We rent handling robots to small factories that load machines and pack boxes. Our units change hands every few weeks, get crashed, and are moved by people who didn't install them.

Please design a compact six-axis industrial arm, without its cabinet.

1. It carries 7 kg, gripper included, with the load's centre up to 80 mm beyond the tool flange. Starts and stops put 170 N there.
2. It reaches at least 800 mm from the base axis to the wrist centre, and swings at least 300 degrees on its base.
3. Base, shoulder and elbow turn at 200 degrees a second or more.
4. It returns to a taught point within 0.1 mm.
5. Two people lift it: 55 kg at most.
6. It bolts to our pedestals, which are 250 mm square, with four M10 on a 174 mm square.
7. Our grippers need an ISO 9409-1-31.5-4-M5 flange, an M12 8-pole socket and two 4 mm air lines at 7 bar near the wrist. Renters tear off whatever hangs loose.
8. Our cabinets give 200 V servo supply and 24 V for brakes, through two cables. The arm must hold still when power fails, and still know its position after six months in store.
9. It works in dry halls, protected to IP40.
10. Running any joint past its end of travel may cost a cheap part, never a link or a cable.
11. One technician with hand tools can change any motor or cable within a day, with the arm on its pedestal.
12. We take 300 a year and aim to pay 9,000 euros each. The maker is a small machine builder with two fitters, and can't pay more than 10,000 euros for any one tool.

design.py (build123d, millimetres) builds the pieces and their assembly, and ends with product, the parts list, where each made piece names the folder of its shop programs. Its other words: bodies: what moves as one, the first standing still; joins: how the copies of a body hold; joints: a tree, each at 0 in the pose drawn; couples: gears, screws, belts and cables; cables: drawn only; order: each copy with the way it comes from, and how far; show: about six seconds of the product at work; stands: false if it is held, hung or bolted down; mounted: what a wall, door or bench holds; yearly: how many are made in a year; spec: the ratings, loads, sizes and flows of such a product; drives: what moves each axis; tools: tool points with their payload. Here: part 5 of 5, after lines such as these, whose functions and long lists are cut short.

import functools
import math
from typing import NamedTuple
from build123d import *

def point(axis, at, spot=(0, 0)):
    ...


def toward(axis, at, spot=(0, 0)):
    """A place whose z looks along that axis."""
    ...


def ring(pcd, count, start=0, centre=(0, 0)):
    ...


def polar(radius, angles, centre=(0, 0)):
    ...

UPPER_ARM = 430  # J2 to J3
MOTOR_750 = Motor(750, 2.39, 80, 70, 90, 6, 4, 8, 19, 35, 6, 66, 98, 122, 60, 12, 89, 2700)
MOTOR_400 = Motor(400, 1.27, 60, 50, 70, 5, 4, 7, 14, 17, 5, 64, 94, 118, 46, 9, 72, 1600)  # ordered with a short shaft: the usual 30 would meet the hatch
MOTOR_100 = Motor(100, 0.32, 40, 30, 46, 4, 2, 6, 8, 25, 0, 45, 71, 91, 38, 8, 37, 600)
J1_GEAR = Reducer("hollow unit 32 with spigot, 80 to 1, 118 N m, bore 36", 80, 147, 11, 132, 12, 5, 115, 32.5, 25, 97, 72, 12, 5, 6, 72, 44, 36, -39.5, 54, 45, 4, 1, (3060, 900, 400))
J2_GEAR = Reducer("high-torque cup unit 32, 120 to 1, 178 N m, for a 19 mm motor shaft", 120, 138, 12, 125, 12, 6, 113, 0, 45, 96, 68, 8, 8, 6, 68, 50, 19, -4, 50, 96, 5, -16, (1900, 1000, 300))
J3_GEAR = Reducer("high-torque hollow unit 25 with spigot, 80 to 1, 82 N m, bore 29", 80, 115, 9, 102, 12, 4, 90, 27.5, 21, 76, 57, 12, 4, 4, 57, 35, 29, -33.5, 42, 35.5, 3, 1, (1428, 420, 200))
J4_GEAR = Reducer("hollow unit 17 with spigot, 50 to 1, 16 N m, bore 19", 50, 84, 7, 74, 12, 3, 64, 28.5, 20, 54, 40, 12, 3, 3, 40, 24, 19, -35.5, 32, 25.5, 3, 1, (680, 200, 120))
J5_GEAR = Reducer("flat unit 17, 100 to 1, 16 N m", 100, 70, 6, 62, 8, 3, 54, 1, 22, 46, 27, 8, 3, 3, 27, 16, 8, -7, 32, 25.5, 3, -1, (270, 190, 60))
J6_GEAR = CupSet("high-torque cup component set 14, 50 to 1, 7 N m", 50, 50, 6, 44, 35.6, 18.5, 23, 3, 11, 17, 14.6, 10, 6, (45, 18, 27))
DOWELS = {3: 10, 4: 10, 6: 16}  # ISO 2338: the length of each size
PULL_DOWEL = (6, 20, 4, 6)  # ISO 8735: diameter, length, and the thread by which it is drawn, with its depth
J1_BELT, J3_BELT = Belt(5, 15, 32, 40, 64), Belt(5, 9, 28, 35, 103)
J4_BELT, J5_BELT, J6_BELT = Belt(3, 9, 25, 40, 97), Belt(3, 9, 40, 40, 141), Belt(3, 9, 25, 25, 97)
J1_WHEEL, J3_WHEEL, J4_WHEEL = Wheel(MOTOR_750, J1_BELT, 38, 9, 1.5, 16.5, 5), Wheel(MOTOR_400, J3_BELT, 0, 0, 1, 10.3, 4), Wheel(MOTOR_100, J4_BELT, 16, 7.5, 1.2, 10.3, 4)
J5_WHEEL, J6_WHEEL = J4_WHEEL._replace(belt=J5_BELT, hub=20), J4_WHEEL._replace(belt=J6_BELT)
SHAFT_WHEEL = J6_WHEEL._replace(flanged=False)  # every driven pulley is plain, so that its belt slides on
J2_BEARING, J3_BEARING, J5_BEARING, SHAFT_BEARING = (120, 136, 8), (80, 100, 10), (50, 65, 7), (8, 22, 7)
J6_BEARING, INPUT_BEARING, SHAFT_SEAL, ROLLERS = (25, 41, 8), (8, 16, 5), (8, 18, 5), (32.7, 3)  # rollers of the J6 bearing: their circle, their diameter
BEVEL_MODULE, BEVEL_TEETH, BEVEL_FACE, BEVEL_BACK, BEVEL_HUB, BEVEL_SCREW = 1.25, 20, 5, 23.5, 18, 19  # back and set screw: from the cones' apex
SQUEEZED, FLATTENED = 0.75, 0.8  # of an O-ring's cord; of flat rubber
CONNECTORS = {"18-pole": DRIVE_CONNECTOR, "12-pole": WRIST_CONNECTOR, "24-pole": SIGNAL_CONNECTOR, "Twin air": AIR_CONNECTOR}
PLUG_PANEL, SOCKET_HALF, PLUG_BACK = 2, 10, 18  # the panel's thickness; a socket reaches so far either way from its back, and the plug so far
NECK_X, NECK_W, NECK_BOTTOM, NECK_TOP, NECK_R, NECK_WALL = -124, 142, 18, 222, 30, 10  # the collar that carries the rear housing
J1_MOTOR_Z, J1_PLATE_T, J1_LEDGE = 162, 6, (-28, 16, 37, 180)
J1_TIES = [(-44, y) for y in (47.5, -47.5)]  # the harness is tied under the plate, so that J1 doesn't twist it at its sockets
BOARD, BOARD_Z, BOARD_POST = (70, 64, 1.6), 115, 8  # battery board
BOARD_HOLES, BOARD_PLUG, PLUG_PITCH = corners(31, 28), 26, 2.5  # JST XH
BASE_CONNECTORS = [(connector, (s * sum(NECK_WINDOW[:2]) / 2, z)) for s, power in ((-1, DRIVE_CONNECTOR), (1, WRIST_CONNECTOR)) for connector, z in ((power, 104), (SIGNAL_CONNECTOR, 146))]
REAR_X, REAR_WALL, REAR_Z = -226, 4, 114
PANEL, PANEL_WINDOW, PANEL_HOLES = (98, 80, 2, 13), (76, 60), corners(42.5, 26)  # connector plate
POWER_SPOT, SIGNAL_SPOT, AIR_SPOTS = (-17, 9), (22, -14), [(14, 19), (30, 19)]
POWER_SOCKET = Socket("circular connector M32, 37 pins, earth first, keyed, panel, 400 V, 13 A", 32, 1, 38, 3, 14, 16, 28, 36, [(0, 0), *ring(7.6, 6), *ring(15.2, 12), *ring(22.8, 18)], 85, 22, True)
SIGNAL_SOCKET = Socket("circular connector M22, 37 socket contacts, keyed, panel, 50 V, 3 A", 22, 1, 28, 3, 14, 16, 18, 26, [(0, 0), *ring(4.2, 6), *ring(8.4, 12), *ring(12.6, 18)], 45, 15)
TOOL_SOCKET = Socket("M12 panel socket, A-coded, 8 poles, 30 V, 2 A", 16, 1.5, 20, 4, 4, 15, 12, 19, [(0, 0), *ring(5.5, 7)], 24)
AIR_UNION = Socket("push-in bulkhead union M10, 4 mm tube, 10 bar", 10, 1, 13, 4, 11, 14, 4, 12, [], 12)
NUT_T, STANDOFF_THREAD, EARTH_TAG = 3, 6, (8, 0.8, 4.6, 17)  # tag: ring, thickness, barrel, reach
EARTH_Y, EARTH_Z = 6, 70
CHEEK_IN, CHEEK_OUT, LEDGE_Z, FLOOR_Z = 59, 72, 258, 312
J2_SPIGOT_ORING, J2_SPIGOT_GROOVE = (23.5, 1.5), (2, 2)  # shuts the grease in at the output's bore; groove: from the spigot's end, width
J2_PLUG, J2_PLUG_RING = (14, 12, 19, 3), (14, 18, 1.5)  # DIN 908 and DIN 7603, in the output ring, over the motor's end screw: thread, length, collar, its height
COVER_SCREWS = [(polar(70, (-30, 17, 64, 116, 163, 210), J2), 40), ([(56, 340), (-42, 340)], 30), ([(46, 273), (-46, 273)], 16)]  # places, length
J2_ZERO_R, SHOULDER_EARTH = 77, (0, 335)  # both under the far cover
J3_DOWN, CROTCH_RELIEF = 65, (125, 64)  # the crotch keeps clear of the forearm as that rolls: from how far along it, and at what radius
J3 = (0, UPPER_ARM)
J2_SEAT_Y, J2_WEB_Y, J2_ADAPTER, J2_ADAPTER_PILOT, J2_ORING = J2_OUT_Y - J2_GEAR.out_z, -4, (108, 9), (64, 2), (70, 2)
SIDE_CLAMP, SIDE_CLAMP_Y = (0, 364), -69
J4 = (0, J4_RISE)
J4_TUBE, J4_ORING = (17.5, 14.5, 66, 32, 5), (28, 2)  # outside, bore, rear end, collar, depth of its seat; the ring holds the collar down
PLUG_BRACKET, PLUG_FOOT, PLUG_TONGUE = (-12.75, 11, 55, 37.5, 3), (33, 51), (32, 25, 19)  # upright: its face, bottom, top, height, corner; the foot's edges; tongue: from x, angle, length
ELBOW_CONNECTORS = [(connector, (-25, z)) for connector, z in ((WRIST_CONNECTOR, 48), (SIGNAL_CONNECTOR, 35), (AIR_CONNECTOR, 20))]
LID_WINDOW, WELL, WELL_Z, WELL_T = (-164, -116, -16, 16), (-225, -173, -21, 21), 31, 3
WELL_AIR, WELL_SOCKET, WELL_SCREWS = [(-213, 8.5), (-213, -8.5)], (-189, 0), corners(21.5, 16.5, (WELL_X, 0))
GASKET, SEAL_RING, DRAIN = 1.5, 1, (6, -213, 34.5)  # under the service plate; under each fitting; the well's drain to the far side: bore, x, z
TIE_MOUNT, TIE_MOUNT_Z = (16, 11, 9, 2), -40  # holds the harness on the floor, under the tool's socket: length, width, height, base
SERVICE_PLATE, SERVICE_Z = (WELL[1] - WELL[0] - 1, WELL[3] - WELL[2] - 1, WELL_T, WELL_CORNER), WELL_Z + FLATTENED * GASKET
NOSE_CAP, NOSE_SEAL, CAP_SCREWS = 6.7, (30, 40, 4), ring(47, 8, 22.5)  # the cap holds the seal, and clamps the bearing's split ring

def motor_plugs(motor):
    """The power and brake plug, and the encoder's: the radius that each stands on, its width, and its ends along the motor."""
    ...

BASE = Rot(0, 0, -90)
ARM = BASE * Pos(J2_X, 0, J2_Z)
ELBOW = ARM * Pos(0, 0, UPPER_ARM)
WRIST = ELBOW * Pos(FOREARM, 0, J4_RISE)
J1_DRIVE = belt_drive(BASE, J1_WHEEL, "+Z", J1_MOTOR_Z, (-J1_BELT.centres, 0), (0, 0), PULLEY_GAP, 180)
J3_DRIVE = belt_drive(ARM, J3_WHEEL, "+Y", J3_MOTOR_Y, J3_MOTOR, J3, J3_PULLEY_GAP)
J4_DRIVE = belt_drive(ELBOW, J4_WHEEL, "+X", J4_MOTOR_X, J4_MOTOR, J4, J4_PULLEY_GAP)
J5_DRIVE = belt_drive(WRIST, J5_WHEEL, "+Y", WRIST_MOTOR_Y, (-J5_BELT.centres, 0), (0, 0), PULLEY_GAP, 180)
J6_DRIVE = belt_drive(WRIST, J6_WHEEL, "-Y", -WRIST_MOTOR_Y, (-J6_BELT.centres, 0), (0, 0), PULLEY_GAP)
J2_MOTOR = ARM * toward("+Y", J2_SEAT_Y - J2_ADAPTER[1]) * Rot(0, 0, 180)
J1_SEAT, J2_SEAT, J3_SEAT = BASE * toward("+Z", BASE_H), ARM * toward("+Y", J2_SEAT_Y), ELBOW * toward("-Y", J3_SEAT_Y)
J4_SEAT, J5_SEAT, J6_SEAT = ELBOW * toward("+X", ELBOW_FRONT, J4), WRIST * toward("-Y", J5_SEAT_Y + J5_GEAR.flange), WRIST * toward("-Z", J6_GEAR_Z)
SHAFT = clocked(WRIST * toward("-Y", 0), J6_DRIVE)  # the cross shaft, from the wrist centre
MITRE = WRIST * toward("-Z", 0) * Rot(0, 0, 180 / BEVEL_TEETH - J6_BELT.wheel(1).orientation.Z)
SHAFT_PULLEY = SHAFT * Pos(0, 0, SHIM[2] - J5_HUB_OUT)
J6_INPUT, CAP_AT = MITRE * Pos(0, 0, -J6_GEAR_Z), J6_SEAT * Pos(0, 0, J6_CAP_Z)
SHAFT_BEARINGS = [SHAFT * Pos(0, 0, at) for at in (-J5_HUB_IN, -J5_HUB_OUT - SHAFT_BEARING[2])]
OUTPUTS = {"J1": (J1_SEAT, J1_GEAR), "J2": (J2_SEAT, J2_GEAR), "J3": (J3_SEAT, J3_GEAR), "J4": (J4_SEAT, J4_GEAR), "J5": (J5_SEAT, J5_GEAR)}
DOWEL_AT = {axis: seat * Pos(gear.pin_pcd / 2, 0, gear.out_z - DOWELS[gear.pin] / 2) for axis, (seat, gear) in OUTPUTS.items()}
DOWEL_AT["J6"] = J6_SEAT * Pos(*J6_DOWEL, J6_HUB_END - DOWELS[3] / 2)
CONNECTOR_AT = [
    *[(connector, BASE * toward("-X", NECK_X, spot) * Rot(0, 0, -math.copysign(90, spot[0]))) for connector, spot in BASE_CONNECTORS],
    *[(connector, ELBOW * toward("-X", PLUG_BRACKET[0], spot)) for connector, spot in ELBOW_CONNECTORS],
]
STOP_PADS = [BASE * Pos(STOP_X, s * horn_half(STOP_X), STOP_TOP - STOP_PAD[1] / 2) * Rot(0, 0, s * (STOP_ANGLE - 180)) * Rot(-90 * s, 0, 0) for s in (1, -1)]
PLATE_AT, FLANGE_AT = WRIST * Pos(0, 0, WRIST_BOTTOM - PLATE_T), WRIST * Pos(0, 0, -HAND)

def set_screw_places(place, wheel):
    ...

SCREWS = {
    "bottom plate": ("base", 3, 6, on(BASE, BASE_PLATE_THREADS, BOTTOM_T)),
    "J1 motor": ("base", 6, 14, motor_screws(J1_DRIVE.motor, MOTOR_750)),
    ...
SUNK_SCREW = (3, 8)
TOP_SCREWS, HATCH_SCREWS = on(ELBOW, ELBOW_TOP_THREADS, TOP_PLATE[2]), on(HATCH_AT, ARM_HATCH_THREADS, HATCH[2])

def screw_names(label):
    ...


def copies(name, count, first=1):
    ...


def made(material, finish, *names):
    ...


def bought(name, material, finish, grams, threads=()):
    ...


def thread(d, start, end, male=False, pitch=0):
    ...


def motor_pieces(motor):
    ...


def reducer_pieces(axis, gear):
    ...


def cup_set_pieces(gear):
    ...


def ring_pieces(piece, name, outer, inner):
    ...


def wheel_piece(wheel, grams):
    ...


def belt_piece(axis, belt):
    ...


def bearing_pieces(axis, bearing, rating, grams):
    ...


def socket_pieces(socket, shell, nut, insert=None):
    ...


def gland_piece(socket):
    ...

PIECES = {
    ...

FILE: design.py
    **made("acetal (POM)", "black plastic", "J1 cable tube", "J4 cable tube"),
    **made("PA12", "white paint", "Forearm lid"),
    **made("FR4", "green plastic", "Battery board"),
    **made("PA12", "white plastic", "J2 cable guide", "Gear shroud"),
    **made("rubber NBR", "light grey rubber", "Stop pad", "Buffer"),
    **made("rubber NBR", "black rubber", "Well gasket"),

    **motor_pieces(MOTOR_750), **motor_pieces(MOTOR_400), **motor_pieces(MOTOR_100),
    **reducer_pieces("J1", J1_GEAR), **reducer_pieces("J2", J2_GEAR), **reducer_pieces("J3", J3_GEAR),
    **reducer_pieces("J4", J4_GEAR), **reducer_pieces("J5", J5_GEAR), **cup_set_pieces(J6_GEAR),
    **wheel_piece(J1_WHEEL, 100), **wheel_piece(J3_WHEEL, 42), **wheel_piece(J4_WHEEL, 15), **wheel_piece(J5_WHEEL, 42), **wheel_piece(SHAFT_WHEEL, 14),
    **belt_piece("J1", J1_BELT), **belt_piece("J3", J3_BELT), **belt_piece("J4", J4_BELT), **belt_piece("J5", J5_BELT), **belt_piece("J6", J6_BELT),
    **bearing_pieces("J2", J2_BEARING, 11, 150), **bearing_pieces("J3", J3_BEARING, 15, 150), **bearing_pieces("J5", J5_BEARING, 6.1, 51),
    **socket_pieces(POWER_SOCKET, "Power socket shell", "Power socket nut", "Power socket insert"),
    **socket_pieces(SIGNAL_SOCKET, "Signal socket shell", "Signal socket nut", "Signal socket insert"),
    **socket_pieces(TOOL_SOCKET, "Tool socket shell", "Tool socket nut", "Tool socket insert"),
    **socket_pieces(AIR_UNION, "Air union", "Air union nut"),
    "Power cable gland": gland_piece(POWER_SOCKET),
    "Signal cable gland": gland_piece(SIGNAL_SOCKET),
    "Mitre gear": bought("mitre gear, module 1.25, 20 teeth, bore 8, case-hardened and lapped", "steel", "blackened steel", 26, [thread(4, (3.5, 0, BEVEL_SCREW), (BEVEL_HUB / 2, 0, BEVEL_SCREW))]),
    **ring_pieces("608", "ball bearing 608-2RS, {} x {} x {}, greased for life".format(*SHAFT_BEARING), 8, 4),
    **ring_pieces("688", "ball bearing 688-2RS, {} x {} x {}, greased for life".format(*INPUT_BEARING), 2.7, 1.3),
    **ring_pieces("J6 bearing", "crossed roller bearing {} x {} x {}, split outer ring, 3.83 kN".format(*J6_BEARING), 29, 21),
    **{f"{name} {half}": bought(f"{half} of a {kind.name}", "pa66", "white plastic", kind.grams / 2) for name, kind in CONNECTORS.items() for half in ("socket", "plug")},
    "Tie mount": bought("cable tie mount, saddle, for an M4 screw", "pa66", "white plastic", 1),
    "Shim": bought("bearing shim 8 x 10.5 x 0.5", "steel", "bright steel", 0.2),
    "End washer": bought("large or penny washer ISO7093 M3, 9 x 0.8, zinc steel", "mild steel", "zinc steel", 0.4),
    "V-ring": bought("V-ring VL 110, for shafts of 105 to 115, nbr", "rubber NBR", "black rubber", 9),
    "J2 O-ring": {"bought": "ORING {}x{}".format(*J2_ORING)},
    "J2 spigot O-ring": {"bought": "ORING {}x{}".format(*J2_SPIGOT_ORING)},
    "J4 O-ring": {"bought": "ORING {}x{}".format(*J4_ORING)},
    "Shaft seal": bought("rotary shaft seal {} x {} x {}, type A, nbr".format(*NOSE_SEAL), "rubber", "black rubber", 6),
    "Cross shaft seal": bought("rotary shaft seal {} x {} x {}, type A, nbr".format(*SHAFT_SEAL), "rubber", "black rubber", 2),
    **{f"{name} seal": bought(f"flat sealing ring {s.thread} x {s.flange} x {SEAL_RING}, nbr", "rubber NBR", "black rubber", 0.1) for name, s in (("Tool socket", TOOL_SOCKET), ("Air union", AIR_UNION))},
    "Screw plug": bought("screw plug DIN908 M14x1.5, steel, hexagon socket 6", "mild steel S235", "zinc steel", 18.3, [thread(J2_PLUG[0], (0, 0, 0), (0, 0, -J2_PLUG[1]), True)]),
    "Copper ring": bought("flat sealing ring DIN 7603 {} x {} x {}, copper, for M14".format(*J2_PLUG_RING), "copper, annealed", "copper", 1.3),
    "Blanking plug": bought("rubber blanking plug for a 48 mm hole, EPDM", "rubber", "light grey rubber", 6),
    "Dowel": {"bought": f"ISO2338 6x{DOWELS[6]}"},
    "Pull dowel": bought("pull dowel pin {} m6 x {}, hardened, with M{} internal thread, ISO 8735".format(*PULL_DOWEL), "steel", "ground steel", 3.9),
    **{f"Dowel {d}x{DOWELS[d]}": {"bought": f"ISO2338 {d}x{DOWELS[d]}"} for d in (3, 4)},
    "Standoff": bought("brass spacer post M3, 8 high, male and female", "brass", "brass", 1.8, [thread(3, (0, 0, 0), (0, 0, -STANDOFF_THREAD), True), thread(3, (0, 0, BOARD_POST), (0, 0, BOARD_POST - STANDOFF_THREAD))]),
    "Earth tag": bought("earth lug for an M4 screw, crimped, 2.5 mm2", "copper, tinned", "tin", 1),
    "Countersunk screw": {"bought": "ISO10642 M{}x{}".format(*SUNK_SCREW)},
    "Set screw M3x4": {"bought": "ISO4026 M3x4"},
    "Set screw M4x4": {"bought": "ISO4026 M4x4"},
    "Set screw M5x5": {"bought": "ISO4026 M5x5"},
    **{f"Screw M{m}x{length}": {"bought": f"ISO4762 M{m}x{length}"} for _, m, length, _ in SCREWS.values()},
}

MOTORS = {"J1": ("750 W", 1), "J2": ("750 W", 2), "J3": ("400 W", 1), "J4": ("100 W", 1), "J5": ("100 W", 2), "J6": ("100 W", 3)}
WHEELS = {"J1": "32-tooth pulley-1", "J3": "28-tooth pulley-1", "J4": "25-tooth pulley-1", "J5": "40-tooth pulley-1", "J6": "25-tooth pulley-2", "shaft": "Plain 25-tooth pulley-1"}
PINS = {"J1": "Dowel-2", "J2": "Pull dowel-1", "J3": "Dowel 4x10-1", "J4": "Dowel 3x10-1", "J5": "Dowel 3x10-2", "J6": "Dowel 3x10-3"}
SET_SCREWS = {"J1": copies("Set screw M5x5", 2), **{axis: copies("Set screw M4x4", 2, 1 + 2 * k) for k, axis in enumerate(("J3", "J4", "J5", "J6", "shaft"))}}
DRIVEN = {"J1": "J1 pulley-1", "J3": "J3 pulley-1", "J4": "Wrist pulley-1", "J5": "Wrist pulley-2", "J6": WHEELS["shaft"]}


def motor_case(axis):
    return ["{} {}-{}".format(MOTORS[axis][0], part, MOTORS[axis][1]) for part in ("stator", "brake", "encoder")]


def motor_rotor(axis):
    return "{} rotor-{}".format(*MOTORS[axis])


def reducer(axis):
    return [f"{axis} reducer {part}-1" for part in ("housing", "output", "input")]


def bearing(axis):
    return [f"{axis} bearing {part}-1" for part in ("outer ring", "inner ring", "balls")] + copies(f"{axis} bearing seal", 2)


def rings(name, k=1):
    return [f"{name} {side} ring-{k}" for side in ("outer", "inner")]


def connector_names(half):
    """The sockets or the plugs: four in the base, then three in the elbow."""
    kinds = [name for kind, _ in CONNECTOR_AT for name in CONNECTORS if CONNECTORS[name] is kind]
    return [f"{name} {half}-{kinds[: k + 1].count(name)}" for k, name in enumerate(kinds)]


SOCKETS, PLUGS, IN_BASE = connector_names("socket"), connector_names("plug"), len(BASE_CONNECTORS)


def singles(*names):
    return [name + "-1" for name in names]


BODIES = {
    "base": singles("Base"),
    "shoulder": singles("Shoulder", "J1 reducer output", "J1 cable tube", "Floor plate", "J2 output ring", "J2 reducer output", "J2 hub", "J2 bearing inner ring", "Harness clamp", "Near shoulder cover", "Far shoulder cover"),
    "upper arm": [*singles("Upper arm", "Side piece", "J2 reducer housing", "J2 motor adapter", "J2 O-ring", "J2 bearing outer ring", "J2 bearing balls", "J3 motor plate", "J3 reducer housing", "J3 bearing outer ring", "J3 bearing balls", "Hatch plate"), *motor_case("J2"), *motor_case("J3"), *copies("Oval cover", 2), "Dowel-1", "Harness clamp-2", *copies("Countersunk screw", 4, 5)],
    "elbow": [*singles("Elbow", "J3 reducer output", "J3 bearing inner ring", "Elbow top plate", "Elbow bottom plate", "J4 motor bracket", "J4 reducer housing", "Root ring"), *motor_case("J4"), *copies("Countersunk screw", 4)],
    "forearm": [*singles("Forearm", "J4 reducer output", "J4 cable tube", "J4 O-ring", "Service plate", "Forearm lid", "Belly plate", "Blanking plug", "J5 reducer housing", "J5 bearing outer ring", "J5 bearing balls", "Tool socket shell", "Tool socket insert", "Tool socket nut"), *motor_case("J5"), *motor_case("J6"), *copies("Wrist motor plate", 2), *copies("Forearm cover", 2), *copies("Air union", 2, 3), *copies("Air union nut", 2, 3)],
    "wrist": [*singles("Wrist", "J5 reducer output", "J5 hub", "J5 bearing inner ring", "Wrist plate", "J6 reducer housing", "Wrist nose", "Nose cap", "Shaft seal", "J6 bearing outer ring", "J6 input housing", "Gear shroud", "Cross shaft seal"), *copies("608 outer ring", 2), *copies("688 outer ring", 2), *copies("Set screw M3x4", 2, 3)],
    "flange": singles("Tool flange", "J6 reducer output", "J6 hub", "Cup washer", "J6 bearing inner ring"),
    **{f"{axis} input": [f"{axis} reducer input-1", DRIVEN[axis]] for axis in ("J1", "J3", "J4", "J5")},
    "J6 input": [*singles("J6 reducer input", "J6 input shaft", "End washer"), "Shim-3", "Mitre gear-2", "Set screw M4x4-12", *copies("688 inner ring", 2), *copies("Set screw M3x4", 2)],
    "cross shaft": ["Cross shaft-1", "Mitre gear-1", "Set screw M4x4-11", WHEELS["shaft"], *SET_SCREWS["shaft"], *copies("608 inner ring", 2), *copies("Shim", 2)],
    **{f"{axis} rotor": [motor_rotor(axis), WHEELS[axis], *SET_SCREWS[axis]] for axis in DRIVEN},
    "J2 rotor": [motor_rotor("J2"), "J2 reducer input-1"],
}
for label, (body, *_) in SCREWS.items():
    BODIES[body] += screw_names(label)
for body, pin in zip(("shoulder", "shoulder", "elbow", "forearm", "wrist", "flange"), PINS.values()):
    BODIES[body] += [pin]
BODIES["base"] += copies("Tie mount", 2, 2)
BODIES["shoulder"] += ["Earth tag-3", *copies("Buffer", 2), *singles("Screw plug", "Copper ring", "J2 spigot O-ring")]
BODIES["upper arm"] += [*singles("J3 belt", "J2 cable guide", "V-ring"), *copies("J2 bearing seal", 2), *copies("J3 bearing seal", 2)]
BODIES["elbow"] += [*singles("J4 belt", "Tie bracket", "Plug bracket"), *SOCKETS[IN_BASE:], *PLUGS[IN_BASE:]]
BODIES["forearm"] += [*singles("J5 belt", "J6 belt", "Well gasket", "Tool socket seal", "Tie mount"), *copies("Air union seal", 2), *copies("J5 bearing seal", 2), *copies("Buffer", 2, 3)]


def way(place, sense=1):
    return [round(sense * v, 4) for v in place.z_axis.direction]


def hinge(name, fixed, moves, place, travel=None, axis=None):
    return {"name": name, "type": "hinge", "on": fixed, "moves": moves, "at": [round(v, 3) for v in place.position], "axis": axis or way(place), **({"range": travel} if travel else {})}


AHEAD, BEHIND, FAR, NEAR, ABOVE, BELOW = (way(BASE * toward(axis, 0)) for axis in ("+X", "-X", "+Y", "-Y", "+Z", "-Z"))
# Ranges from the pose as drawn, where J5 is bent 90. The controller limits them; past them J1 meets its stop at 171,
# J2 its buffers at -110 and 127, and J5 its own at -219 and 39. J3 has the controller's limit and its brake only.
JOINTS = [
    hinge("J1", "base", "shoulder", J1_SEAT, [-170, 170], ABOVE),
    hinge("J2", "shoulder", "upper arm", J2_SEAT, [-100, 125], FAR),
    hinge("J3", "upper arm", "elbow", J3_SEAT, [-210, J3_DOWN], FAR),
    hinge("J4", "elbow", "forearm", J4_SEAT, [-190, 190], AHEAD),
    hinge("J5", "forearm", "wrist", J5_SEAT, [-210, 30], FAR),
    hinge("J6", "wrist", "flange", J6_SEAT, [-360, 360], BELOW),
    hinge("J1 input", "base", "J1 input", J1_SEAT, axis=ABOVE),
    hinge("J1 rotor", "base", "J1 rotor", J1_DRIVE.motor),
    hinge("J2 rotor", "upper arm", "J2 rotor", J2_MOTOR),
    hinge("J3 input", "upper arm", "J3 input", J3_SEAT, axis=FAR),
    hinge("J3 rotor", "upper arm", "J3 rotor", J3_DRIVE.motor),
    hinge("J4 input", "elbow", "J4 input", J4_SEAT, axis=AHEAD),
    hinge("J4 rotor", "elbow", "J4 rotor", J4_DRIVE.motor),
    hinge("J5 input", "forearm", "J5 input", J5_SEAT, axis=FAR),
    hinge("J5 rotor", "forearm", "J5 rotor", J5_DRIVE.motor),
    hinge("J6 input", "wrist", "J6 input", J6_SEAT, axis=BELOW),
    hinge("cross shaft", "wrist", "cross shaft", SHAFT_BEARINGS[0]),
    hinge("J6 rotor", "forearm", "J6 rotor", J6_DRIVE.motor),
]
COUPLES = [
    *[{"follows": f"{axis} input", "drive": axis, "ratio": -gear.ratio, "between": reducer(axis)[:0:-1], "unit": True} for axis, (_, gear) in {**OUTPUTS, "J6": (J6_SEAT, J6_GEAR)}.items() if axis != "J2"],
    {"follows": "J2 rotor", "drive": "J2", "ratio": J2_GEAR.ratio, "between": reducer("J2")[:0:-1], "unit": True},
    # Bending J5 also turns the cross shaft in the wrist, and so the flange by a fiftieth, which the controller cancels; left out here
    {"follows": "cross shaft", "drive": "J6 input", "ratio": -1, "between": copies("Mitre gear", 2)},
    *[{"follows": f"{axis} rotor", "drive": "cross shaft" if axis == "J6" else f"{axis} input", "between": [WHEELS[axis], DRIVEN[axis]], "belt": f"{axis} belt-1"} for axis in DRIVEN],
]
RATINGS = {"J1": (118, 300, 300), "J2": (175, 400, 240), "J3": (82, 178, 330), "J4": (16, 34, 375), "J5": (16, 37, 360), "J6": (7, 18, 600)}  # N m rated and peak, degrees a second
DRIVES = [{"joint": axis, "by": [motor_case(axis)[0], motor_rotor(axis)], "rated": rated, "peak": peak, "speed": speed, "brake": True, **({"with": "J5"} if axis == "J6" else {})} for axis, (rated, peak, speed) in RATINGS.items()]


def put(names, side=None, travel=60):
    return {"put": [names] if isinstance(names, str) else names, **({"from": side, "travel": travel} if side else {})}


def steer(name, *moves):
    """Its way out, in straight moves along the links' axes."""
    return {"put": [name], "path": [[round(v) for v in (BASE * Pos(*move)).position] for move in moves]}


def fasten(*labels):
    return [put(screw_names(label), way(SCREWS[label][3][0]), SCREWS[label][2] + 25) for label in labels]


def group(name, *steps):
    return {"group": name, "steps": list(steps)}


def tighten(names, places):
    return [put(name, way(place), 25) for name, place in zip(names, places)]


def motor_group(axis, drive, wheel, plate, *last, plate_first=False):
    """A motor with its pulley and its plate, which goes on first if the pulley is too large to pass it."""
    ahead = way(drive.motor)
    pulley, mount = [put(WHEELS[axis], ahead), *tighten(SET_SCREWS[axis], set_screw_places(drive.wheel, wheel))], [put(plate, ahead), *fasten(f"{axis} motor")]
    return group(f"{axis} motor", put([*motor_case(axis), motor_rotor(axis)]), *(mount + pulley if plate_first else pulley + mount), *last)


def dowel_in(axis):
    return put(PINS[axis], way(DOWEL_AT[axis]))


def reducer_group(axis, seat):
    return group(f"{axis} reducer", put(reducer(axis)), dowel_in(axis), put(DRIVEN[axis], way(seat, -1)), *fasten(f"{axis} pulley"))


def belt_on(axis):  # the slack belt is looped over the motor's flanged pulley and slid on the plain one; the motor is then drawn back
    return {"put": [f"{axis} belt-1"], "in_place": "threaded"}


def cover_screws(side):
    return fasten(*[f"{side} shoulder cover {length}" for _, length in COVER_SCREWS])


# The harness is in three lengths, which are plugged together in the base and in the elbow. It is laid link by link as the arm is built,
# and each motor is plugged before its room is closed. Its leads are threaded with their contacts crimped on; the housings are pushed on afterwards.
# The J1 and J4 belts come off over the sockets' housings, once these are unplugged and pressed out of their panels.
ORDER = [
    put("Base-1"),
    motor_group("J1", J1_DRIVE, J1_WHEEL, "J1 motor plate-1", put(copies("Tie mount", 2, 2), BELOW), *fasten("J1 ties")),
    {"put": ["@J1 motor"], "path": [[42 * v for v in AHEAD], [0, 0, -230]]}, *fasten("J1 plate", "J1 jacks"), belt_on("J1"),  # laid in through the reducer's seat
    reducer_group("J1", J1_SEAT), put("@J1 reducer", ABOVE, 90), *fasten("J1 reducer"),
    put("Shoulder-1", ABOVE), *fasten("J1 output"), put("J1 cable tube-1", ABOVE, 360), *fasten("J1 tube"),
    group("J1 stop", put("J1 stop-1"), *[put(name, way(place)) for name, place in zip(copies("Stop pad", 2), STOP_PADS)]), put("@J1 stop", ABOVE), *fasten("J1 stop"),
    # The harness is tied under the J1 motor's plate, and drawn up the tube and out of the shoulder's near window; the earth lead, tied to it, goes out of the far one.
    put("Harness clamp-1", NEAR), *fasten("clamp"), put("Earth tag-3", FAR), *fasten("shoulder earth"),
    put("Floor plate-1", ABOVE, 220), *fasten("floor plate"), put(copies("Buffer", 2), ABOVE, 220),
    group("J2 reducer", put(reducer("J2")), put("J2 O-ring-1", NEAR), put("J2 motor adapter-1", NEAR), *fasten("J2 adapter")),
    group("upper arm", put("Upper arm-1"), put("@J2 reducer", FAR, 120), *fasten("J2 reducer"), put(bearing("J2"), NEAR)),
    group("J2 output ring", put("J2 output ring-1"), put("J2 spigot O-ring-1", NEAR)),
    # The bearing is bedded in slow compound just before the arm is lowered. The reducer is centred and bolted first, then the hub is fitted;
    # the arm is swung through its range while the compound is wet, and left upright until that has set.
    put("@upper arm", ABOVE, 200), dowel_in("J2"), put("@J2 output ring", FAR), *fasten("J2 output"), put("J2 hub-1", NEAR), *fasten("J2 hub"),
    # The harness is threaded through the loose guide and the empty hub, and up the arm. The motor follows it, the guide slides over that, and it is tied at the guide's mouth.
    # The motor's face is bedded in liquid gasket, which with its shaft's seal shuts the reducer's grease in; it is not drawn
    put([*motor_case("J2"), motor_rotor("J2")], NEAR, 160), *fasten("J2 motor"), put(screw_names("J2 shaft"), FAR, 80), put("Copper ring-1", FAR), put("Screw plug-1", FAR),
    put("J2 cable guide-1", NEAR, 130), *fasten("J2 guide"),
    put("V-ring-1", NEAR, 140), reducer_group("J3", J3_SEAT), put("@J3 reducer", NEAR, 140), *fasten("J3 reducer"),
    # The J3 motor is plugged outside the hatch, on the loop of its two leads. They leave their plugs along its case, and go in ahead of it.
    motor_group("J3", J3_DRIVE, J3_WHEEL, "J3 motor plate-1"), put("@J3 motor", FAR, 180), *fasten("J3 plate"), belt_on("J3"),
    motor_group("J4", J4_DRIVE, J4_WHEEL, "J4 motor bracket-1"), reducer_group("J4", J4_SEAT),
    group(
        "elbow", put("Elbow-1"), steer("Plug bracket-1", (30, 0, 0), (0, 0, -150)), *fasten("plug bracket"),
        {"put": ["@J4 motor"], "path": [[6 * v for v in BEHIND], [0, 0, -70]]}, *fasten("J4 bracket"), put("@J4 reducer", AHEAD, 80), *fasten("J4 reducer"), belt_on("J4"),
        put("Root ring-1", AHEAD), *fasten("root ring"), put(bearing("J3"), NEAR),
    ),
    put("@elbow", NEAR, 160), *fasten("J3 output"), put("Tie bracket-1", NEAR, 90), *fasten("tie bracket"),
    # The harness is passed through the side piece before that is set on, then wound and tied in the elbow, where the J4 motor is plugged.
    # The side piece slides on the bearing, takes its place from that, and is tightened where it then stands.
    put("Dowel-1", NEAR), put("Side piece-1", NEAR), *fasten("side piece 25", "side piece 16"), put("Harness clamp-2", NEAR), *fasten("arm clamp"),
    group(
        "forearm", put("Forearm-1"), put("J4 cable tube-1", BEHIND), put("J4 O-ring-1", BEHIND, 90), put(copies("Buffer", 2, 3), AHEAD, 150),
        put("Tie mount-1", ABOVE, 110), put(screw_names("tie mount"), ABOVE, 110),
    ),
    put("@forearm", AHEAD, 100), *fasten("J4 output"), put("Blanking plug-1", AHEAD, 150),
    # The wrist's harness is fed in by a motor's window with its coil ready wound, and its tail drawn back through the J4 tube. It is tied at both ends, and plugged through the J3 bearing.
    *[steer(name, (11, 0, 0), (0, 0, 19 - z), (0, -110, 0)) for name, (_, (_, z)) in zip(SOCKETS[IN_BASE:], ELBOW_CONNECTORS)],
    *[steer(name, (-9, 0, 0), (0, 0, -z), (20, 0, 0), (0, -110, 0)) for name, (_, (_, z)) in zip(PLUGS[IN_BASE:], ELBOW_CONNECTORS)],
    # The tool's fittings are wired above their well, and the wrist motors beside their windows.
    group(
        "service plate", put("Service plate-1"), put(["Tool socket seal-1", *copies("Air union seal", 2)], ABOVE), put(["Tool socket shell-1", "Tool socket insert-1"], ABOVE),
        put(copies("Air union", 2, 3), ABOVE), put(["Tool socket nut-1", *copies("Air union nut", 2, 3)], BELOW),
    ),
    put("Well gasket-1", ABOVE), put("@service plate", ABOVE), *fasten("service plate"),
    motor_group("J5", J5_DRIVE, J5_WHEEL, "Wrist motor plate-1", plate_first=True), put("@J5 motor", FAR, 130), *fasten("J5 plate"),
    motor_group("J6", J6_DRIVE, J6_WHEEL, "Wrist motor plate-2"), put("@J6 motor", NEAR, 130), *fasten("J6 plate"),
    put("Wrist-1", AHEAD, 110), reducer_group("J5", J5_SEAT), put("@J5 reducer", FAR), *fasten("J5 reducer", "J5 output"), belt_on("J5"),
    # The cup is packed with strain wave grease, and cap and plate are bedded in liquid gasket; neither is drawn
    # The cap's screws are tightened crosswise to 0.5 N m, with thread locker.
    group("nose cap", put("Nose cap-1"), put("Shaft seal-1", BELOW)),
    group("J6 cup", put("J6 hub-1"), dowel_in("J6"), put("J6 reducer output-1", ABOVE), put("Cup washer-1", ABOVE), *fasten("J6 cup")),
    group(
        "wave generator", put("J6 input shaft-1"), put("J6 reducer input-1", BELOW), put("End washer-1", BELOW), *fasten("J6 shaft"),
        *tighten(copies("Set screw M3x4", 2), set_screw_places(J6_INPUT, J6_GEAR)),
    ),
    group(
        "J6 input", put("J6 input housing-1"), put(rings("688"), ABOVE), put(rings("688", 2), BELOW), put("@wave generator", BELOW),
        put("Shim-3", ABOVE), put("Mitre gear-2", ABOVE), *tighten(["Set screw M4x4-12"], [MITRE * toward("+X", 0)]),
    ),
    group(
        "J6 reducer", put("Wrist nose-1"), put(rings("J6 bearing"), BELOW), put("@nose cap", BELOW), *fasten("nose cap"), put("Wrist plate-1", ABOVE), *fasten("nose"),
        put("@J6 cup", ABOVE), put("Tool flange-1", BELOW), *fasten("tool flange"),
        put("J6 reducer housing-1", ABOVE), put("@J6 input", ABOVE), *fasten("J6 reducer"), put("Gear shroud-1", ABOVE), *fasten("shroud"),
    ),
    put("@J6 reducer", BELOW, 80), *fasten("wrist plate"),
    group("geared shaft", put("Cross shaft-1"), put("Mitre gear-1", FAR), *tighten(["Set screw M4x4-11"], [SHAFT * toward("+X", 0)]), put("Shim-1", NEAR)),
    group(
        "cross shaft", put("J5 hub-1"), put("Cross shaft seal-1", NEAR), put(rings("608"), FAR), put(rings("608", 2), NEAR), put("@geared shaft", FAR),
        put("Shim-2", NEAR), put(WHEELS["shaft"], NEAR), *tighten(SET_SCREWS["shaft"], set_screw_places(SHAFT_PULLEY, SHAFT_WHEEL)),
    ),
    # 12 cm3 of grease go into the shroud by one port of the hub while the other vents it; new grease later drives out the old in the same way.
    put("@cross shaft", NEAR), *fasten("J5 hub"), put(copies("Set screw M3x4", 2, 3), NEAR), put(bearing("J5"), NEAR), belt_on("J6"),
    group("plug plate", put("Plug plate-1"), put(SOCKETS[:IN_BASE], AHEAD)), put("@plug plate", BEHIND),
    put(copies("Standoff", 4), BEHIND), put("Battery board-1", BEHIND), *fasten("board"), put(copies("Earth tag", 2), BEHIND), *fasten("earth"),
    group(
        "connector plate", put("Connector plate-1"), put(singles("Power socket shell", "Power socket insert"), BEHIND), put(singles("Signal socket shell", "Signal socket insert"), BEHIND),
        put(copies("Air union", 2), BEHIND), put([*singles("Power socket nut", "Signal socket nut"), *copies("Air union nut", 2)], AHEAD), put(singles("Power cable gland", "Signal cable gland"), AHEAD),
    ),
    group("rear housing", put("Rear housing-1"), put("@connector plate", BEHIND), *fasten("connector plate")),
    put(PLUGS[:IN_BASE], BEHIND), put("@rear housing", BEHIND, 110), *fasten("rear housing"), put("Bottom plate-1", BELOW), *fasten("bottom plate"),
    # The belts are checked and the zeros set before the covers go on.
    put("Near shoulder cover-1", NEAR), *cover_screws("near"), put("Far shoulder cover-1", FAR), *cover_screws("far"),
    put("Hatch plate-1", FAR), put(copies("Countersunk screw", 4, 5), way(HATCH_SCREWS[0]), 30), put("Oval cover-1", NEAR), *fasten("near oval cover"), put("Oval cover-2", FAR), *fasten("far oval cover"),
    {"put": ["Elbow bottom plate-1"], "path": [[0, 0, -4], [170 * v for v in AHEAD]]}, *fasten("box plate"),
    put("Elbow top plate-1", ABOVE), put(copies("Countersunk screw", 4), ABOVE, 30), put("Forearm lid-1", ABOVE), *fasten("lid"), put("Belly plate-1", BELOW), *fasten("belly plate"),
    put("Forearm cover-1", NEAR), *fasten("near forearm cover"), put("Forearm cover-2", FAR), *fasten("far forearm cover"),
]
JOINS = [
    # A press fit would take up the clearance of these thin bearings: one ring of each is bedded in removable retaining compound, and the other
    # is free to slide, for the reducer alone locates the joint. At J2 and J5 the ring finds its place on the bolted reducer's axis before the compound sets.
    ["J2 bearing outer ring-1", "Upper arm-1", "glue"], ["J3 bearing inner ring-1", "Elbow-1", "glue"], ["J5 bearing inner ring-1", "J5 hub-1", "glue"],
    *[[name, "J5 hub-1", "glue"] for name in copies("608 outer ring", 2)], *[[name, "Cross shaft-1", "glue"] for name in copies("608 inner ring", 2)],
    *[[name, "J6 input housing-1", "glue"] for name in copies("688 outer ring", 2)], *[[name, "J6 input shaft-1", "glue"] for name in copies("688 inner ring", 2)],
    ["Dowel-1", "Upper arm-1", "press"], *[[PINS[axis], f"{axis} reducer output-1", "press"] for axis in OUTPUTS], [PINS["J6"], "J6 hub-1", "press"],
    *[[name, "Plug plate-1" if k < IN_BASE else "Plug bracket-1", "snap"] for k, name in enumerate(SOCKETS)], *[[*pair, "snap"] for pair in zip(PLUGS, SOCKETS)],
    *[[name, "J1 stop-1", "glue"] for name in copies("Stop pad", 2)],
    *[[name, "Floor plate-1", "glue"] for name in copies("Buffer", 2)], *[[name, "Forearm-1", "glue"] for name in copies("Buffer", 2, 3)],
    ["J4 cable tube-1", "Forearm-1", "press"], ["Shaft seal-1", "Nose cap-1", "press"], ["Cross shaft seal-1", "J5 hub-1", "press"], ["V-ring-1", "Upper arm-1", "press"], ["Blanking plug-1", "Forearm-1", "snap"],
    *[[seal, bearing(axis)[0], "press"] for axis in ("J2", "J3", "J5") for seal in bearing(axis)[3:]],
    *[[f"{socket} socket insert-1", f"{socket} socket shell-1", "press"] for socket in ("Power", "Signal", "Tool")],
]

# ---------------------------------------------------------------- harness
# Supply: the controller's cabinet (230 V, 3 kVA) is left out; its two cables end at the base's sockets, which differ in size and gender.
#   Drive rail: six servo amplifiers on a 320 V bus, 200 V three-phase to each motor, through the power socket (37 pins of 13 A: 18 phases, 12 brake leads, 7 earths).
#     J1, J2: 750 W, 4.2 A rated, 13 A peak, and J3: 400 W, 2.6 A, 8 A peak; each 4 x 0.75 mm2 (1.5 thick) and two brake cores of 0.25, in a 5 mm lead.
#     J4, J5, J6: 100 W, 1.1 A, 3.3 A peak; each 6 x 0.25 mm2 (1.0 thick) in a 4 mm lead.
#     Each amplifier guards its motor against overload, from the current over time and from the temperature that the encoder reports.
#   Brake rail: 24 V, 2.2 A, one switched output of the amplifier for each brake (0.3 to 0.5 A), on two cores of that motor's lead.
#   Encoder rail: 5 V, 1 A, and a serial pair from each amplifier, through the signal socket and a 4 mm lead (three twisted pairs of 0.08 mm2, in a served screen) to each encoder.
#     With the controller off, the battery board (3.6 V, 0.3 mA) keeps the turns counted; its lead joins the encoders' battery cores at the signal socket.
#   Tool rail: 24 V, 2 A (2 x 0.25 mm2), and six inputs and outputs (0.08 mm2), in a 4 mm lead from the signal socket to the M12 socket; two 4 mm air tubes, 7 bar, beside it.
#   Earth: from the power socket to a lug on the base, from a second lug through J1 to the shoulder's, and by each motor's earth core to its link.
#   Stop: the emergency stop, gate and enabling switch, in two channels at the cabinet, cut the amplifiers' torque and the brake rail.
# Connectors: in the base, 18 poles for the motors of J2 to J4 and 24 for their encoders, 12 for those of J5 and J6 and 24 for their encoders and the tool;
# in the elbow, the same 12 and 24, and the twin air coupling. The leads of J1 go straight to their motor, and the air tubes to their unions.
# A lead has no sheath: its fine-stranded ETFE cores (600 V) lie loose and greased in a braided sleeve, and each bends and slides by itself.
# The harness is held on both sides of each joint, and is laid without twist at the middle of that joint's range:
#   J1: 510 or more, from the ties under the motor plate through a loop and the tube to the shoulder's clamp: 335 degrees a metre.
#   J2: a free loop of 189 or more under the near cover, from that clamp to the ties at the guide's mouth; the buffers take 170.
#       It rides on the guide's sleeve, and no core bends tighter than about ten of its diameters.
#   J3: 420 or more, from the arm's clamp through a spiral under the near oval cover to the tie on the axis: 330 degrees a metre.
#   J4: 550 or more, from the plug bracket's tongue through the tube and a coil of two turns to the tie on the forearm's floor: 345 degrees a metre.
# Slack lets the rear housing come back 70, and the motors of J3, J5 and J6 and the service plate come out plugged.
# Ties and the rubber wrap in the clamps are not drawn
LINKS = {"base": BASE, "shoulder": BASE, "upper arm": ARM, "elbow": ELBOW, "forearm": WRIST}
POWER_PINS, SIGNAL_PINS = [POWER_SPOT, *ring(15, 6, 0, POWER_SPOT)], [SIGNAL_SPOT, *ring(10.4, 7, 0, SIGNAL_SPOT)]  # where the leads leave the sockets
POWER, SIGNAL, AIR, EARTH = "orange rubber", "green rubber", "blue plastic", "#b5c422 plastic"
BEND, STRAND_BEND, THICK_BEND, LOOP_BEND = 3.2, 18.5, 20, 30  # radii: of one lead in diameters; of the middle of a strand, of that with nine leads, and of a loop
TIED_X, TIED_Z, FOREARM_TIED_Z = J1_TIES[0][0] - 12, J1_MOTOR_Z - TIE_MOUNT[2] - 7.3, TIE_MOUNT_Z + TIE_MOUNT[2] + 6.5
CLAMP_LANE, SIDE_LANE, DUCT_X, DUCT_Z = -CHEEK_OUT - 7.7, SIDE_CLAMP_Y - 7.7, 7.5, -46.8
EARTH_X, EARTH_END, SHOULDER_EARTH_Y = NECK_X - EARTH_TAG[2] / 2, EARTH_Y + EARTH_TAG[3], CHEEK_OUT + EARTH_TAG[2] / 2


def via(body, *corners, bend=0):
    """Corners of a route on that link, with a strand's radius there."""
    return [(body, (LINKS[body] * Pos(*corner)).position, bend) for corner in corners]


def coil(body, axis, ends, radii, start, turn, centre=(0, 0)):
    """A strand that is wound about an axis from the angle start, with a corner every 60 degrees."""
    steps = abs(turn) // 60
    places = [[a + (b - a) * k / steps for a, b in (ends, radii, (start, start + turn))] for k in range(steps + 1)]
    return via(body, *[point(axis, at, *polar(r / math.cos(math.radians(30)), [angle], centre)) for at, r, angle in places], bend=LOOP_BEND)


def runs_of(route):
    return [(b - a).normalized() for (_, a, _), (_, b, _) in zip(route, route[1:])]


def beside(route, u, v):
    """A lane beside a strand's middle: where the strand starts, u to its left and v above it. Their bends are concentric."""
    runs = runs_of(route)
    left = Vector(0, 0, 1).cross(runs[0]).normalized()
    lane, off = [], left * u + runs[0].cross(left) * v
    for (body, corner, bend), into, out in zip(route, runs[:1] + runs, runs + runs[-1:]):
        mitre, inward = off - into * (off.dot(into + out) / into.dot(into + out)), out - into * into.dot(out)
        lane.append((body, corner + mitre, bend - off.dot(inward.normalized()) if bend and inward.length > 1e-6 else bend))
        off = mitre - out * mitre.dot(out)
    return lane


def run_on(lane, before, after):
    """A lane whose first and last straights are drawn out so far, to the corners where its lead parts from the strand."""
    runs, (first, start, _), (last, end, _) = runs_of(lane), lane[0], lane[-1]
    return [(first, start - runs[0] * before, 0), *lane[1:-1], (last, end + runs[-1] * after, 0)]


def cable(d, finish, route):
    """Straight from corner to corner, and round each in an arc."""
    runs = runs_of(route)
    through = [(*route[0][:2], runs[0])]
    for (body, corner, bend), into, out in zip(route[1:], runs, runs[1:]):
        if (turn := math.radians(into.get_angle(out))) < 0.001:
            through.append((body, corner, out))
            continue
        radius = max(bend or BEND * d, 1 / turn)
        start, inward, steps = corner - into * radius * math.tan(turn / 2), (out - into * into.dot(out)).normalized(), math.ceil(turn / 0.8)
        for a in (turn * k / steps for k in range(steps + 1)):
            through.append((body, start + (into * math.sin(a) + inward * (1 - math.cos(a))) * radius, into * math.cos(a) + inward * math.sin(a)))
    through.append((*route[-1][:2], runs[-1]))
    return {"d": d, "finish": finish, "through": [[body, [round(v, 3) for v in at], [round(v, 4) for v in run]] for body, at, run in through]}


def plug_face(body, place, motor, k, side, reach):
    """The last straight to a motor's power (0) or encoder (1) plug, from that side of it."""
    radius, width, back, front = motor_plugs(motor)[k]
    end = Vector(side[0] * width, 2 * radius + (1 + side[1]) * motor.plug, back + front + side[2] * (front - back)) / 2
    return [(body, (place * Pos(end + Vector(side) * step)).position, 0) for step in (reach, 0)]


def connector_back(k, u, *heights):
    return [("base" if k < IN_BASE else "elbow", (CONNECTOR_AT[k][1] * Pos(u, 0, z)).position, 0) for z in heights]


def plug_back(k, u, reach):
    """The last straight into the plug of that connector, u from its middle."""
    return connector_back(k, u, PLUG_BACK + reach, PLUG_BACK)


def socket_back(k, u, reach):
    """The first straight out of its socket."""
    return connector_back(k, u, -SOCKET_HALF, -SOCKET_HALF - reach)

def lead(spot, reach):
    """The first straight out of a socket or a union in the rear housing."""
    back = REAR_X - PANEL[2] + (AIR_UNION if spot in AIR_SPOTS else POWER_SOCKET).tail
    return via("base", *[(x, spot[0], spot[1] + REAR_Z) for x in (back, back + reach)])


def well_end(socket, spot, reach):
    """The last straight, up into a fitting on the forearm's service plate."""
    back = SERVICE_Z + WELL_T + FLATTENED * SEAL_RING - socket.tail
    return via("forearm", (*spot, back - reach), (*spot, back))


def battery_lead(spot, y, loop):
    """From the signal socket through a loop to that pin of the battery board's plug."""
    plug = [(x, 0, BOARD_Z + BOARD_PLUG) for x in (-150, NECK_X - PLUG_PANEL - BOARD_POST - BOARD[2])]
    route = lead(spot, 14) + via("base", *loop, *plug)
    return beside([(body, corner, 7) for body, corner, _ in route[::-1]], -y, 0)[::-1]


DRIVE_STRAND = [
    *via("base", *[(x, J1_TIES[1][1], TIED_Z) for x in (TIED_X, 0)], (56, -44, 83), (54, -29, 29), (-5, -5, 44), bend=LOOP_BEND),
    *via("shoulder", (-5, -5, 277), (-8, CLAMP_LANE, 285), (-8, CLAMP_LANE, 346), (71, -88, 357), (71, -92, 378), (68, -101, 390), (49, -112, 393), bend=STRAND_BEND),
    *via("upper arm", (2, -106, -49), (DUCT_X, -83, DUCT_Z), (DUCT_X, -21, DUCT_Z), (60, -23, -49), (51, -23, 32), bend=STRAND_BEND),
]
WRIST_BELOW = [
    *via("base", *[(x, J1_TIES[0][1], TIED_Z) for x in (TIED_X, -28)], (43, 52, 102), (64, 44, 53), (6, 6, 26), bend=LOOP_BEND),
    *via("shoulder", (6, 6, 284), (8, CLAMP_LANE, 285), (8, CLAMP_LANE, 321), (35, -88, 339), (11, -111, 359), (-31, -73, 357), (-17, -103, 396), bend=STRAND_BEND),
    *via("upper arm", (-15, -117, -29), (-DUCT_X, -99, DUCT_Z), bend=STRAND_BEND),
    *via("upper arm", (-DUCT_X, -16, DUCT_Z), (-62, -28, -45), (-60, -13, 7), bend=THICK_BEND),
]
WRIST_STRAND = [  # the leads of J4 join it below the J3 motor
    *WRIST_BELOW, *via("upper arm", (-41, -8, 206), (-41, -37, 272), (-32, -55, 280), (3, -73, 288), (0, SIDE_LANE, 314), (0, SIDE_LANE, 380), bend=THICK_BEND),
    *coil("upper arm", "Y", (-73, -93), (52, 36), 192, -360, J3),
    *via("upper arm", (-31, -122, 518), (0, -65, UPPER_ARM), bend=THICK_BEND), *via("elbow", (0, -44, 0)),
]
FOREARM_STRAND = [
    *via("elbow", (38, -10, sum(PLUG_FOOT) / 2), (60, *J4), bend=STRAND_BEND), *via("forearm", (-284, 0, 0), (-263, -19, -77), bend=STRAND_BEND),
    *coil("forearm", "X", (-264, -240), (33, 33), 334, 600),
    *via("forearm", (-215, -30, -31), *[(WELL_SOCKET[0], y, FOREARM_TIED_Z) for y in (-17, 6)], bend=STRAND_BEND),
]
DRIVE_ROLL, WRIST_ROLL = 110, 93
DRIVE_LANES = [beside(DRIVE_STRAND, *spot) for spot in ring(5.2, 2, DRIVE_ROLL) + polar(5, [DRIVE_ROLL + angle for angle in (65, 115, 245, 295)])]
WRIST_LANES = [beside(WRIST_STRAND, *spot) for spot in [(0, 0), *ring(8.4, 6, WRIST_ROLL + 30)]]
J4_LANES = [beside(WRIST_STRAND, *spot)[len(WRIST_BELOW) :] for spot in ring(14.6, 2, WRIST_ROLL)]
FOREARM_LANES = [beside(FOREARM_STRAND, *spot) for spot in [(0, 0), *ring(8.4, 6)]]
EARTH_LINK = [
    *via("base", (EARTH_X, EARTH_END, EARTH_Z), (EARTH_X, 30, EARTH_Z), (-142, 49, 70), (-110, 49, 74), (-1, 45, 71), (-8, 8, 100)),
    *via("shoulder", (-8, 8, 283), (0, SHOULDER_EARTH_Y, 288), (0, SHOULDER_EARTH_Y, SHOULDER_EARTH[1] - EARTH_TAG[3])),
]
BASE_HARNESS = [
    cable(5, POWER, lead(POWER_PINS[5], 25) + via("base", (-160, 34, 60), (-149, -54, 67), (-116, -50, 70)) + plug_face("base", J1_DRIVE.motor, MOTOR_750, 0, (1, 0, 0), 4)),  # J1 power
    cable(5, POWER, lead(POWER_PINS[3], 22) + via("base", (-209, -71, 13)) + plug_back(0, -12, 10)),  # J2 power
    cable(5, POWER, lead(POWER_PINS[0], 19) + via("base", (-184, 25, 36)) + plug_back(0, 12, 13)),  # J3 power
    cable(4, POWER, lead(POWER_PINS[4], 16) + via("base", (-214, -52, 34)) + plug_back(0, 0, 6)),  # J4 power
    cable(4, POWER, lead(POWER_PINS[6], 14) + via("base", (-188, 9, 35)) + plug_back(2, -5, 9)),  # J5 power
    cable(4, POWER, lead(POWER_PINS[2], 16) + via("base", (-181, 3, 144)) + plug_back(2, 5, 84)),  # J6 power
    cable(4, SIGNAL, lead(SIGNAL_PINS[6], 10) + via("base", (-171, 12, 81), (-206, -58, 61), (-152, -58, 63), (-115, -49, 63)) + plug_face("base", J1_DRIVE.motor, MOTOR_750, 1, (1, 0, 0), 3)),  # J1 encoder
    cable(4, SIGNAL, lead(SIGNAL_PINS[4], 3) + via("base", (-158, 19, 106)) + plug_back(1, -7, 59)),  # J2 encoder
    cable(4, SIGNAL, lead(SIGNAL_PINS[0], 59) + via("base", (-158, 7, 110)) + plug_back(1, 0, 49)),  # J3 encoder
    cable(4, SIGNAL, lead(SIGNAL_PINS[5], 56) + via("base", (-164, 1, 108)) + plug_back(1, 7, 58)),  # J4 encoder
    cable(4, SIGNAL, lead(SIGNAL_PINS[7], 11) + via("base", (-128, 33, 52)) + plug_back(3, -7, 19)),  # J5 encoder
    cable(4, SIGNAL, lead(SIGNAL_PINS[1], 13) + via("base", (-140, 67, 58)) + plug_back(3, 0, 18)),  # J6 encoder
    cable(4, SIGNAL, lead(SIGNAL_PINS[2], 17) + via("base", (-167, -25, 171)) + plug_back(3, 7, 13)),  # tool
    *[cable(1.6, finish, battery_lead(SIGNAL_PINS[3], y, [(-194, -7, 153), (-175, 42, 160), (-157, -10, 175)])) for finish, y in (("red plastic", PLUG_PITCH / 2), ("black plastic", -PLUG_PITCH / 2))],
    cable(3, EARTH, lead(POWER_PINS[1], 25) + via("base", (-178, 8, 62), (-159, 33, 71), (-149, -45, 71), (EARTH_X, -50, EARTH_Z), (EARTH_X, -EARTH_END, EARTH_Z))),
]
ARM_HARNESS = [
    cable(5, POWER, socket_back(0, -12, 6) + run_on(DRIVE_LANES[0], 8, 17) + plug_face("upper arm", J2_MOTOR, MOTOR_750, 0, (0, 0, 1), 24)),  # J2 power
    cable(5, POWER, socket_back(0, 12, 8) + run_on(DRIVE_LANES[1], 8, 10) + via("upper arm", (40, 28, 114), (33, 58, 157), (8, -56, 193)) + plug_face("upper arm", J3_DRIVE.motor, MOTOR_400, 0, (0, 0, -1), 21)),  # J3 power
    cable(4, POWER, socket_back(0, 0, 6) + run_on(DRIVE_LANES[4], 10, 6) + via("upper arm", (-38, 12, 181)) + run_on(J4_LANES[0], 0, 6) + via("elbow", (18, -15, 25)) + plug_face("elbow", J4_DRIVE.motor, MOTOR_100, 0, (0, 1, 0), 3)),  # J4 power
    cable(4, POWER, socket_back(2, -5, 6) + run_on(WRIST_LANES[3], 6, 15) + via("elbow", (-29, -23, 3)) + plug_back(4, -5, 22)),  # J5 power
    cable(4, POWER, socket_back(2, 5, 5) + run_on(WRIST_LANES[4], 10, 7) + via("elbow", (-29, -14, -9)) + plug_back(4, 5, 20)),  # J6 power
    cable(4, SIGNAL, socket_back(1, -7, 3) + via("base", (-66, -54, 147)) + run_on(DRIVE_LANES[2], 3, 15) + via("upper arm", (29, -47, 41), (30, -72, 41), (31, -102, 42)) + plug_face("upper arm", J2_MOTOR, MOTOR_750, 1, (-1, 0, 0), 3)),  # J2 encoder
    cable(4, SIGNAL, socket_back(1, 0, 3) + via("base", (-82, -57, 140)) + run_on(DRIVE_LANES[3], 3, 17) + via("upper arm", (36, 32, 151), (31, 52, 186), (32, 12, 202)) + plug_face("upper arm", J3_DRIVE.motor, MOTOR_400, 1, (1, 0, 0), 29)),  # J3 encoder
    cable(4, SIGNAL, socket_back(1, 7, 3) + run_on(DRIVE_LANES[5], 11, 3) + run_on(J4_LANES[1], 0, 7) + plug_face("elbow", J4_DRIVE.motor, MOTOR_100, 1, (0, 0, 1), 12)),  # J4 encoder
    cable(4, SIGNAL, socket_back(3, -7, 3) + run_on(WRIST_LANES[0], 8, 17) + via("elbow", (-49, -35, 13)) + plug_back(5, -7, 9)),  # J5 encoder
    cable(4, SIGNAL, socket_back(3, 0, 3) + via("base", (-73, 53, 147)) + run_on(WRIST_LANES[5], 3, 9) + via("elbow", (-33, -23, -4), (-58, -17, 18)) + plug_back(5, 0, 7)),  # J6 encoder
    cable(4, SIGNAL, socket_back(3, 7, 3) + run_on(WRIST_LANES[2], 16, 14) + via("elbow", (-10, -18, -5), (-56, -3, 21)) + plug_back(5, 7, 6)),  # tool
    cable(4, AIR, lead(AIR_SPOTS[0], 19) + via("base", (-159, -46, 135), (-153, 44, 165), (-146, 59, 171), (-113, 58, 165)) + run_on(WRIST_LANES[6], 3, 3) + via("elbow", (-5, -15, 10), (-24, -8, -12), (-47, -26, -1)) + plug_back(6, -5, 10)),  # air
    cable(4, AIR, lead(AIR_SPOTS[1], 11) + via("base", (-170, -46, 159), (-146, 37, 163), (-130, 54, 169), (-72, 46, 152)) + run_on(WRIST_LANES[1], 4, 23) + via("elbow", (-24, -4, -15), (-63, -31, 1)) + plug_back(6, 5, 5)),  # air
    cable(3, EARTH, EARTH_LINK),
]
WRIST_HARNESS = [
    cable(4, POWER, socket_back(4, -5, 10) + run_on(FOREARM_LANES[4], 6, 8) + via("forearm", (-215, 41, 19), (-195, 32, 37), (-184, 30, 35)) + plug_face("forearm", J5_DRIVE.motor, MOTOR_100, 0, (0, 0, 1), 16)),  # J5 power
    cable(4, POWER, socket_back(4, 5, 3) + run_on(FOREARM_LANES[1], 5, 3) + via("forearm", (-196, 43, -30), (-200, 30, 21), (-153, 30, 23)) + plug_face("forearm", J6_DRIVE.motor, MOTOR_100, 0, (0, 0, -1), 15)),  # J6 power
    cable(4, SIGNAL, socket_back(5, -7, 6) + run_on(FOREARM_LANES[5], 3, 13) + via("forearm", (-204, 34, 17), (-177, 9, 21), (-154, -13, 24)) + plug_face("forearm", J5_DRIVE.motor, MOTOR_100, 1, (0, 0, 1), 5)),  # J5 encoder
    cable(4, SIGNAL, socket_back(5, 0, 7) + run_on(FOREARM_LANES[6], 3, 3) + via("forearm", (-183, 39, -29), (-174, 16, 13), (-150, -9, 44)) + plug_face("forearm", J6_DRIVE.motor, MOTOR_100, 1, (-1, 0, 0), 8)),  # J6 encoder
    cable(4, SIGNAL, socket_back(5, 7, 3) + run_on(FOREARM_LANES[0], 16, 47) + via("forearm", (-193, 52, 1)) + well_end(TOOL_SOCKET, WELL_SOCKET, 14)),  # tool
    cable(4, AIR, socket_back(6, -5, 12) + via("elbow", (25, -28, 51)) + run_on(FOREARM_LANES[3], 4, 30) + via("forearm", (-237, 17, -56)) + well_end(AIR_UNION, WELL_AIR[0], 3)),  # air
    cable(4, AIR, socket_back(6, 5, 12) + via("elbow", (13, -6, 52)) + run_on(FOREARM_LANES[2], 5, 5) + via("forearm", (-239, 72, -39)) + well_end(AIR_UNION, WELL_AIR[1], 62)),  # air
]
CABLES = BASE_HARNESS + ARM_HARNESS + WRIST_HARNESS

product = {
    "name": "Six-axis compact industrial robot arm, 7 kg",
    "yearly": 300,
    "pieces": PIECES,
    "bodies": BODIES,
    "joins": JOINS,
    "joints": JOINTS,
    "couples": COUPLES,
    "drives": DRIVES,
    "tools": [{"on": "Tool flange-1", "at": list(FLANGE_AT.position), "payload_kg": 7}],
    "cables": CABLES,
    "order": ORDER,
    "show": [
        {"move": {"J1": 50, "J2": 35, "J3": -10, "J5": -25, "J6": 50}, "seconds": 1.3},
        {"move": {"J2": 60, "J3": -15, "J5": -45}, "seconds": 0.7},
        {"move": {"J1": 0, "J2": -10, "J3": -25, "J4": 90, "J5": -130, "J6": 180}, "seconds": 1.5},
        {"move": {"J1": -70, "J2": 55, "J3": -10, "J4": 0, "J5": -45, "J6": -70}, "seconds": 1.5},
        {"move": {"J1": 0, "J2": 0, "J3": 0, "J5": 0, "J6": 0}, "seconds": 1.3},
    ],
    "stands": False,
    "mounted": ["Base-1"],
    "spec": {
        "grams": 47000,
        "volts": 200,
        "mates": [["Tool flange-1", "PCD 31.5"], ["Base-1", "holes 174"]],
        "loads": [{"on": "Tool flange-1", "newtons": 170, "way": BELOW, "at": list(FLANGE_AT.position)}],  # the payload at 2.5 g
    },
}
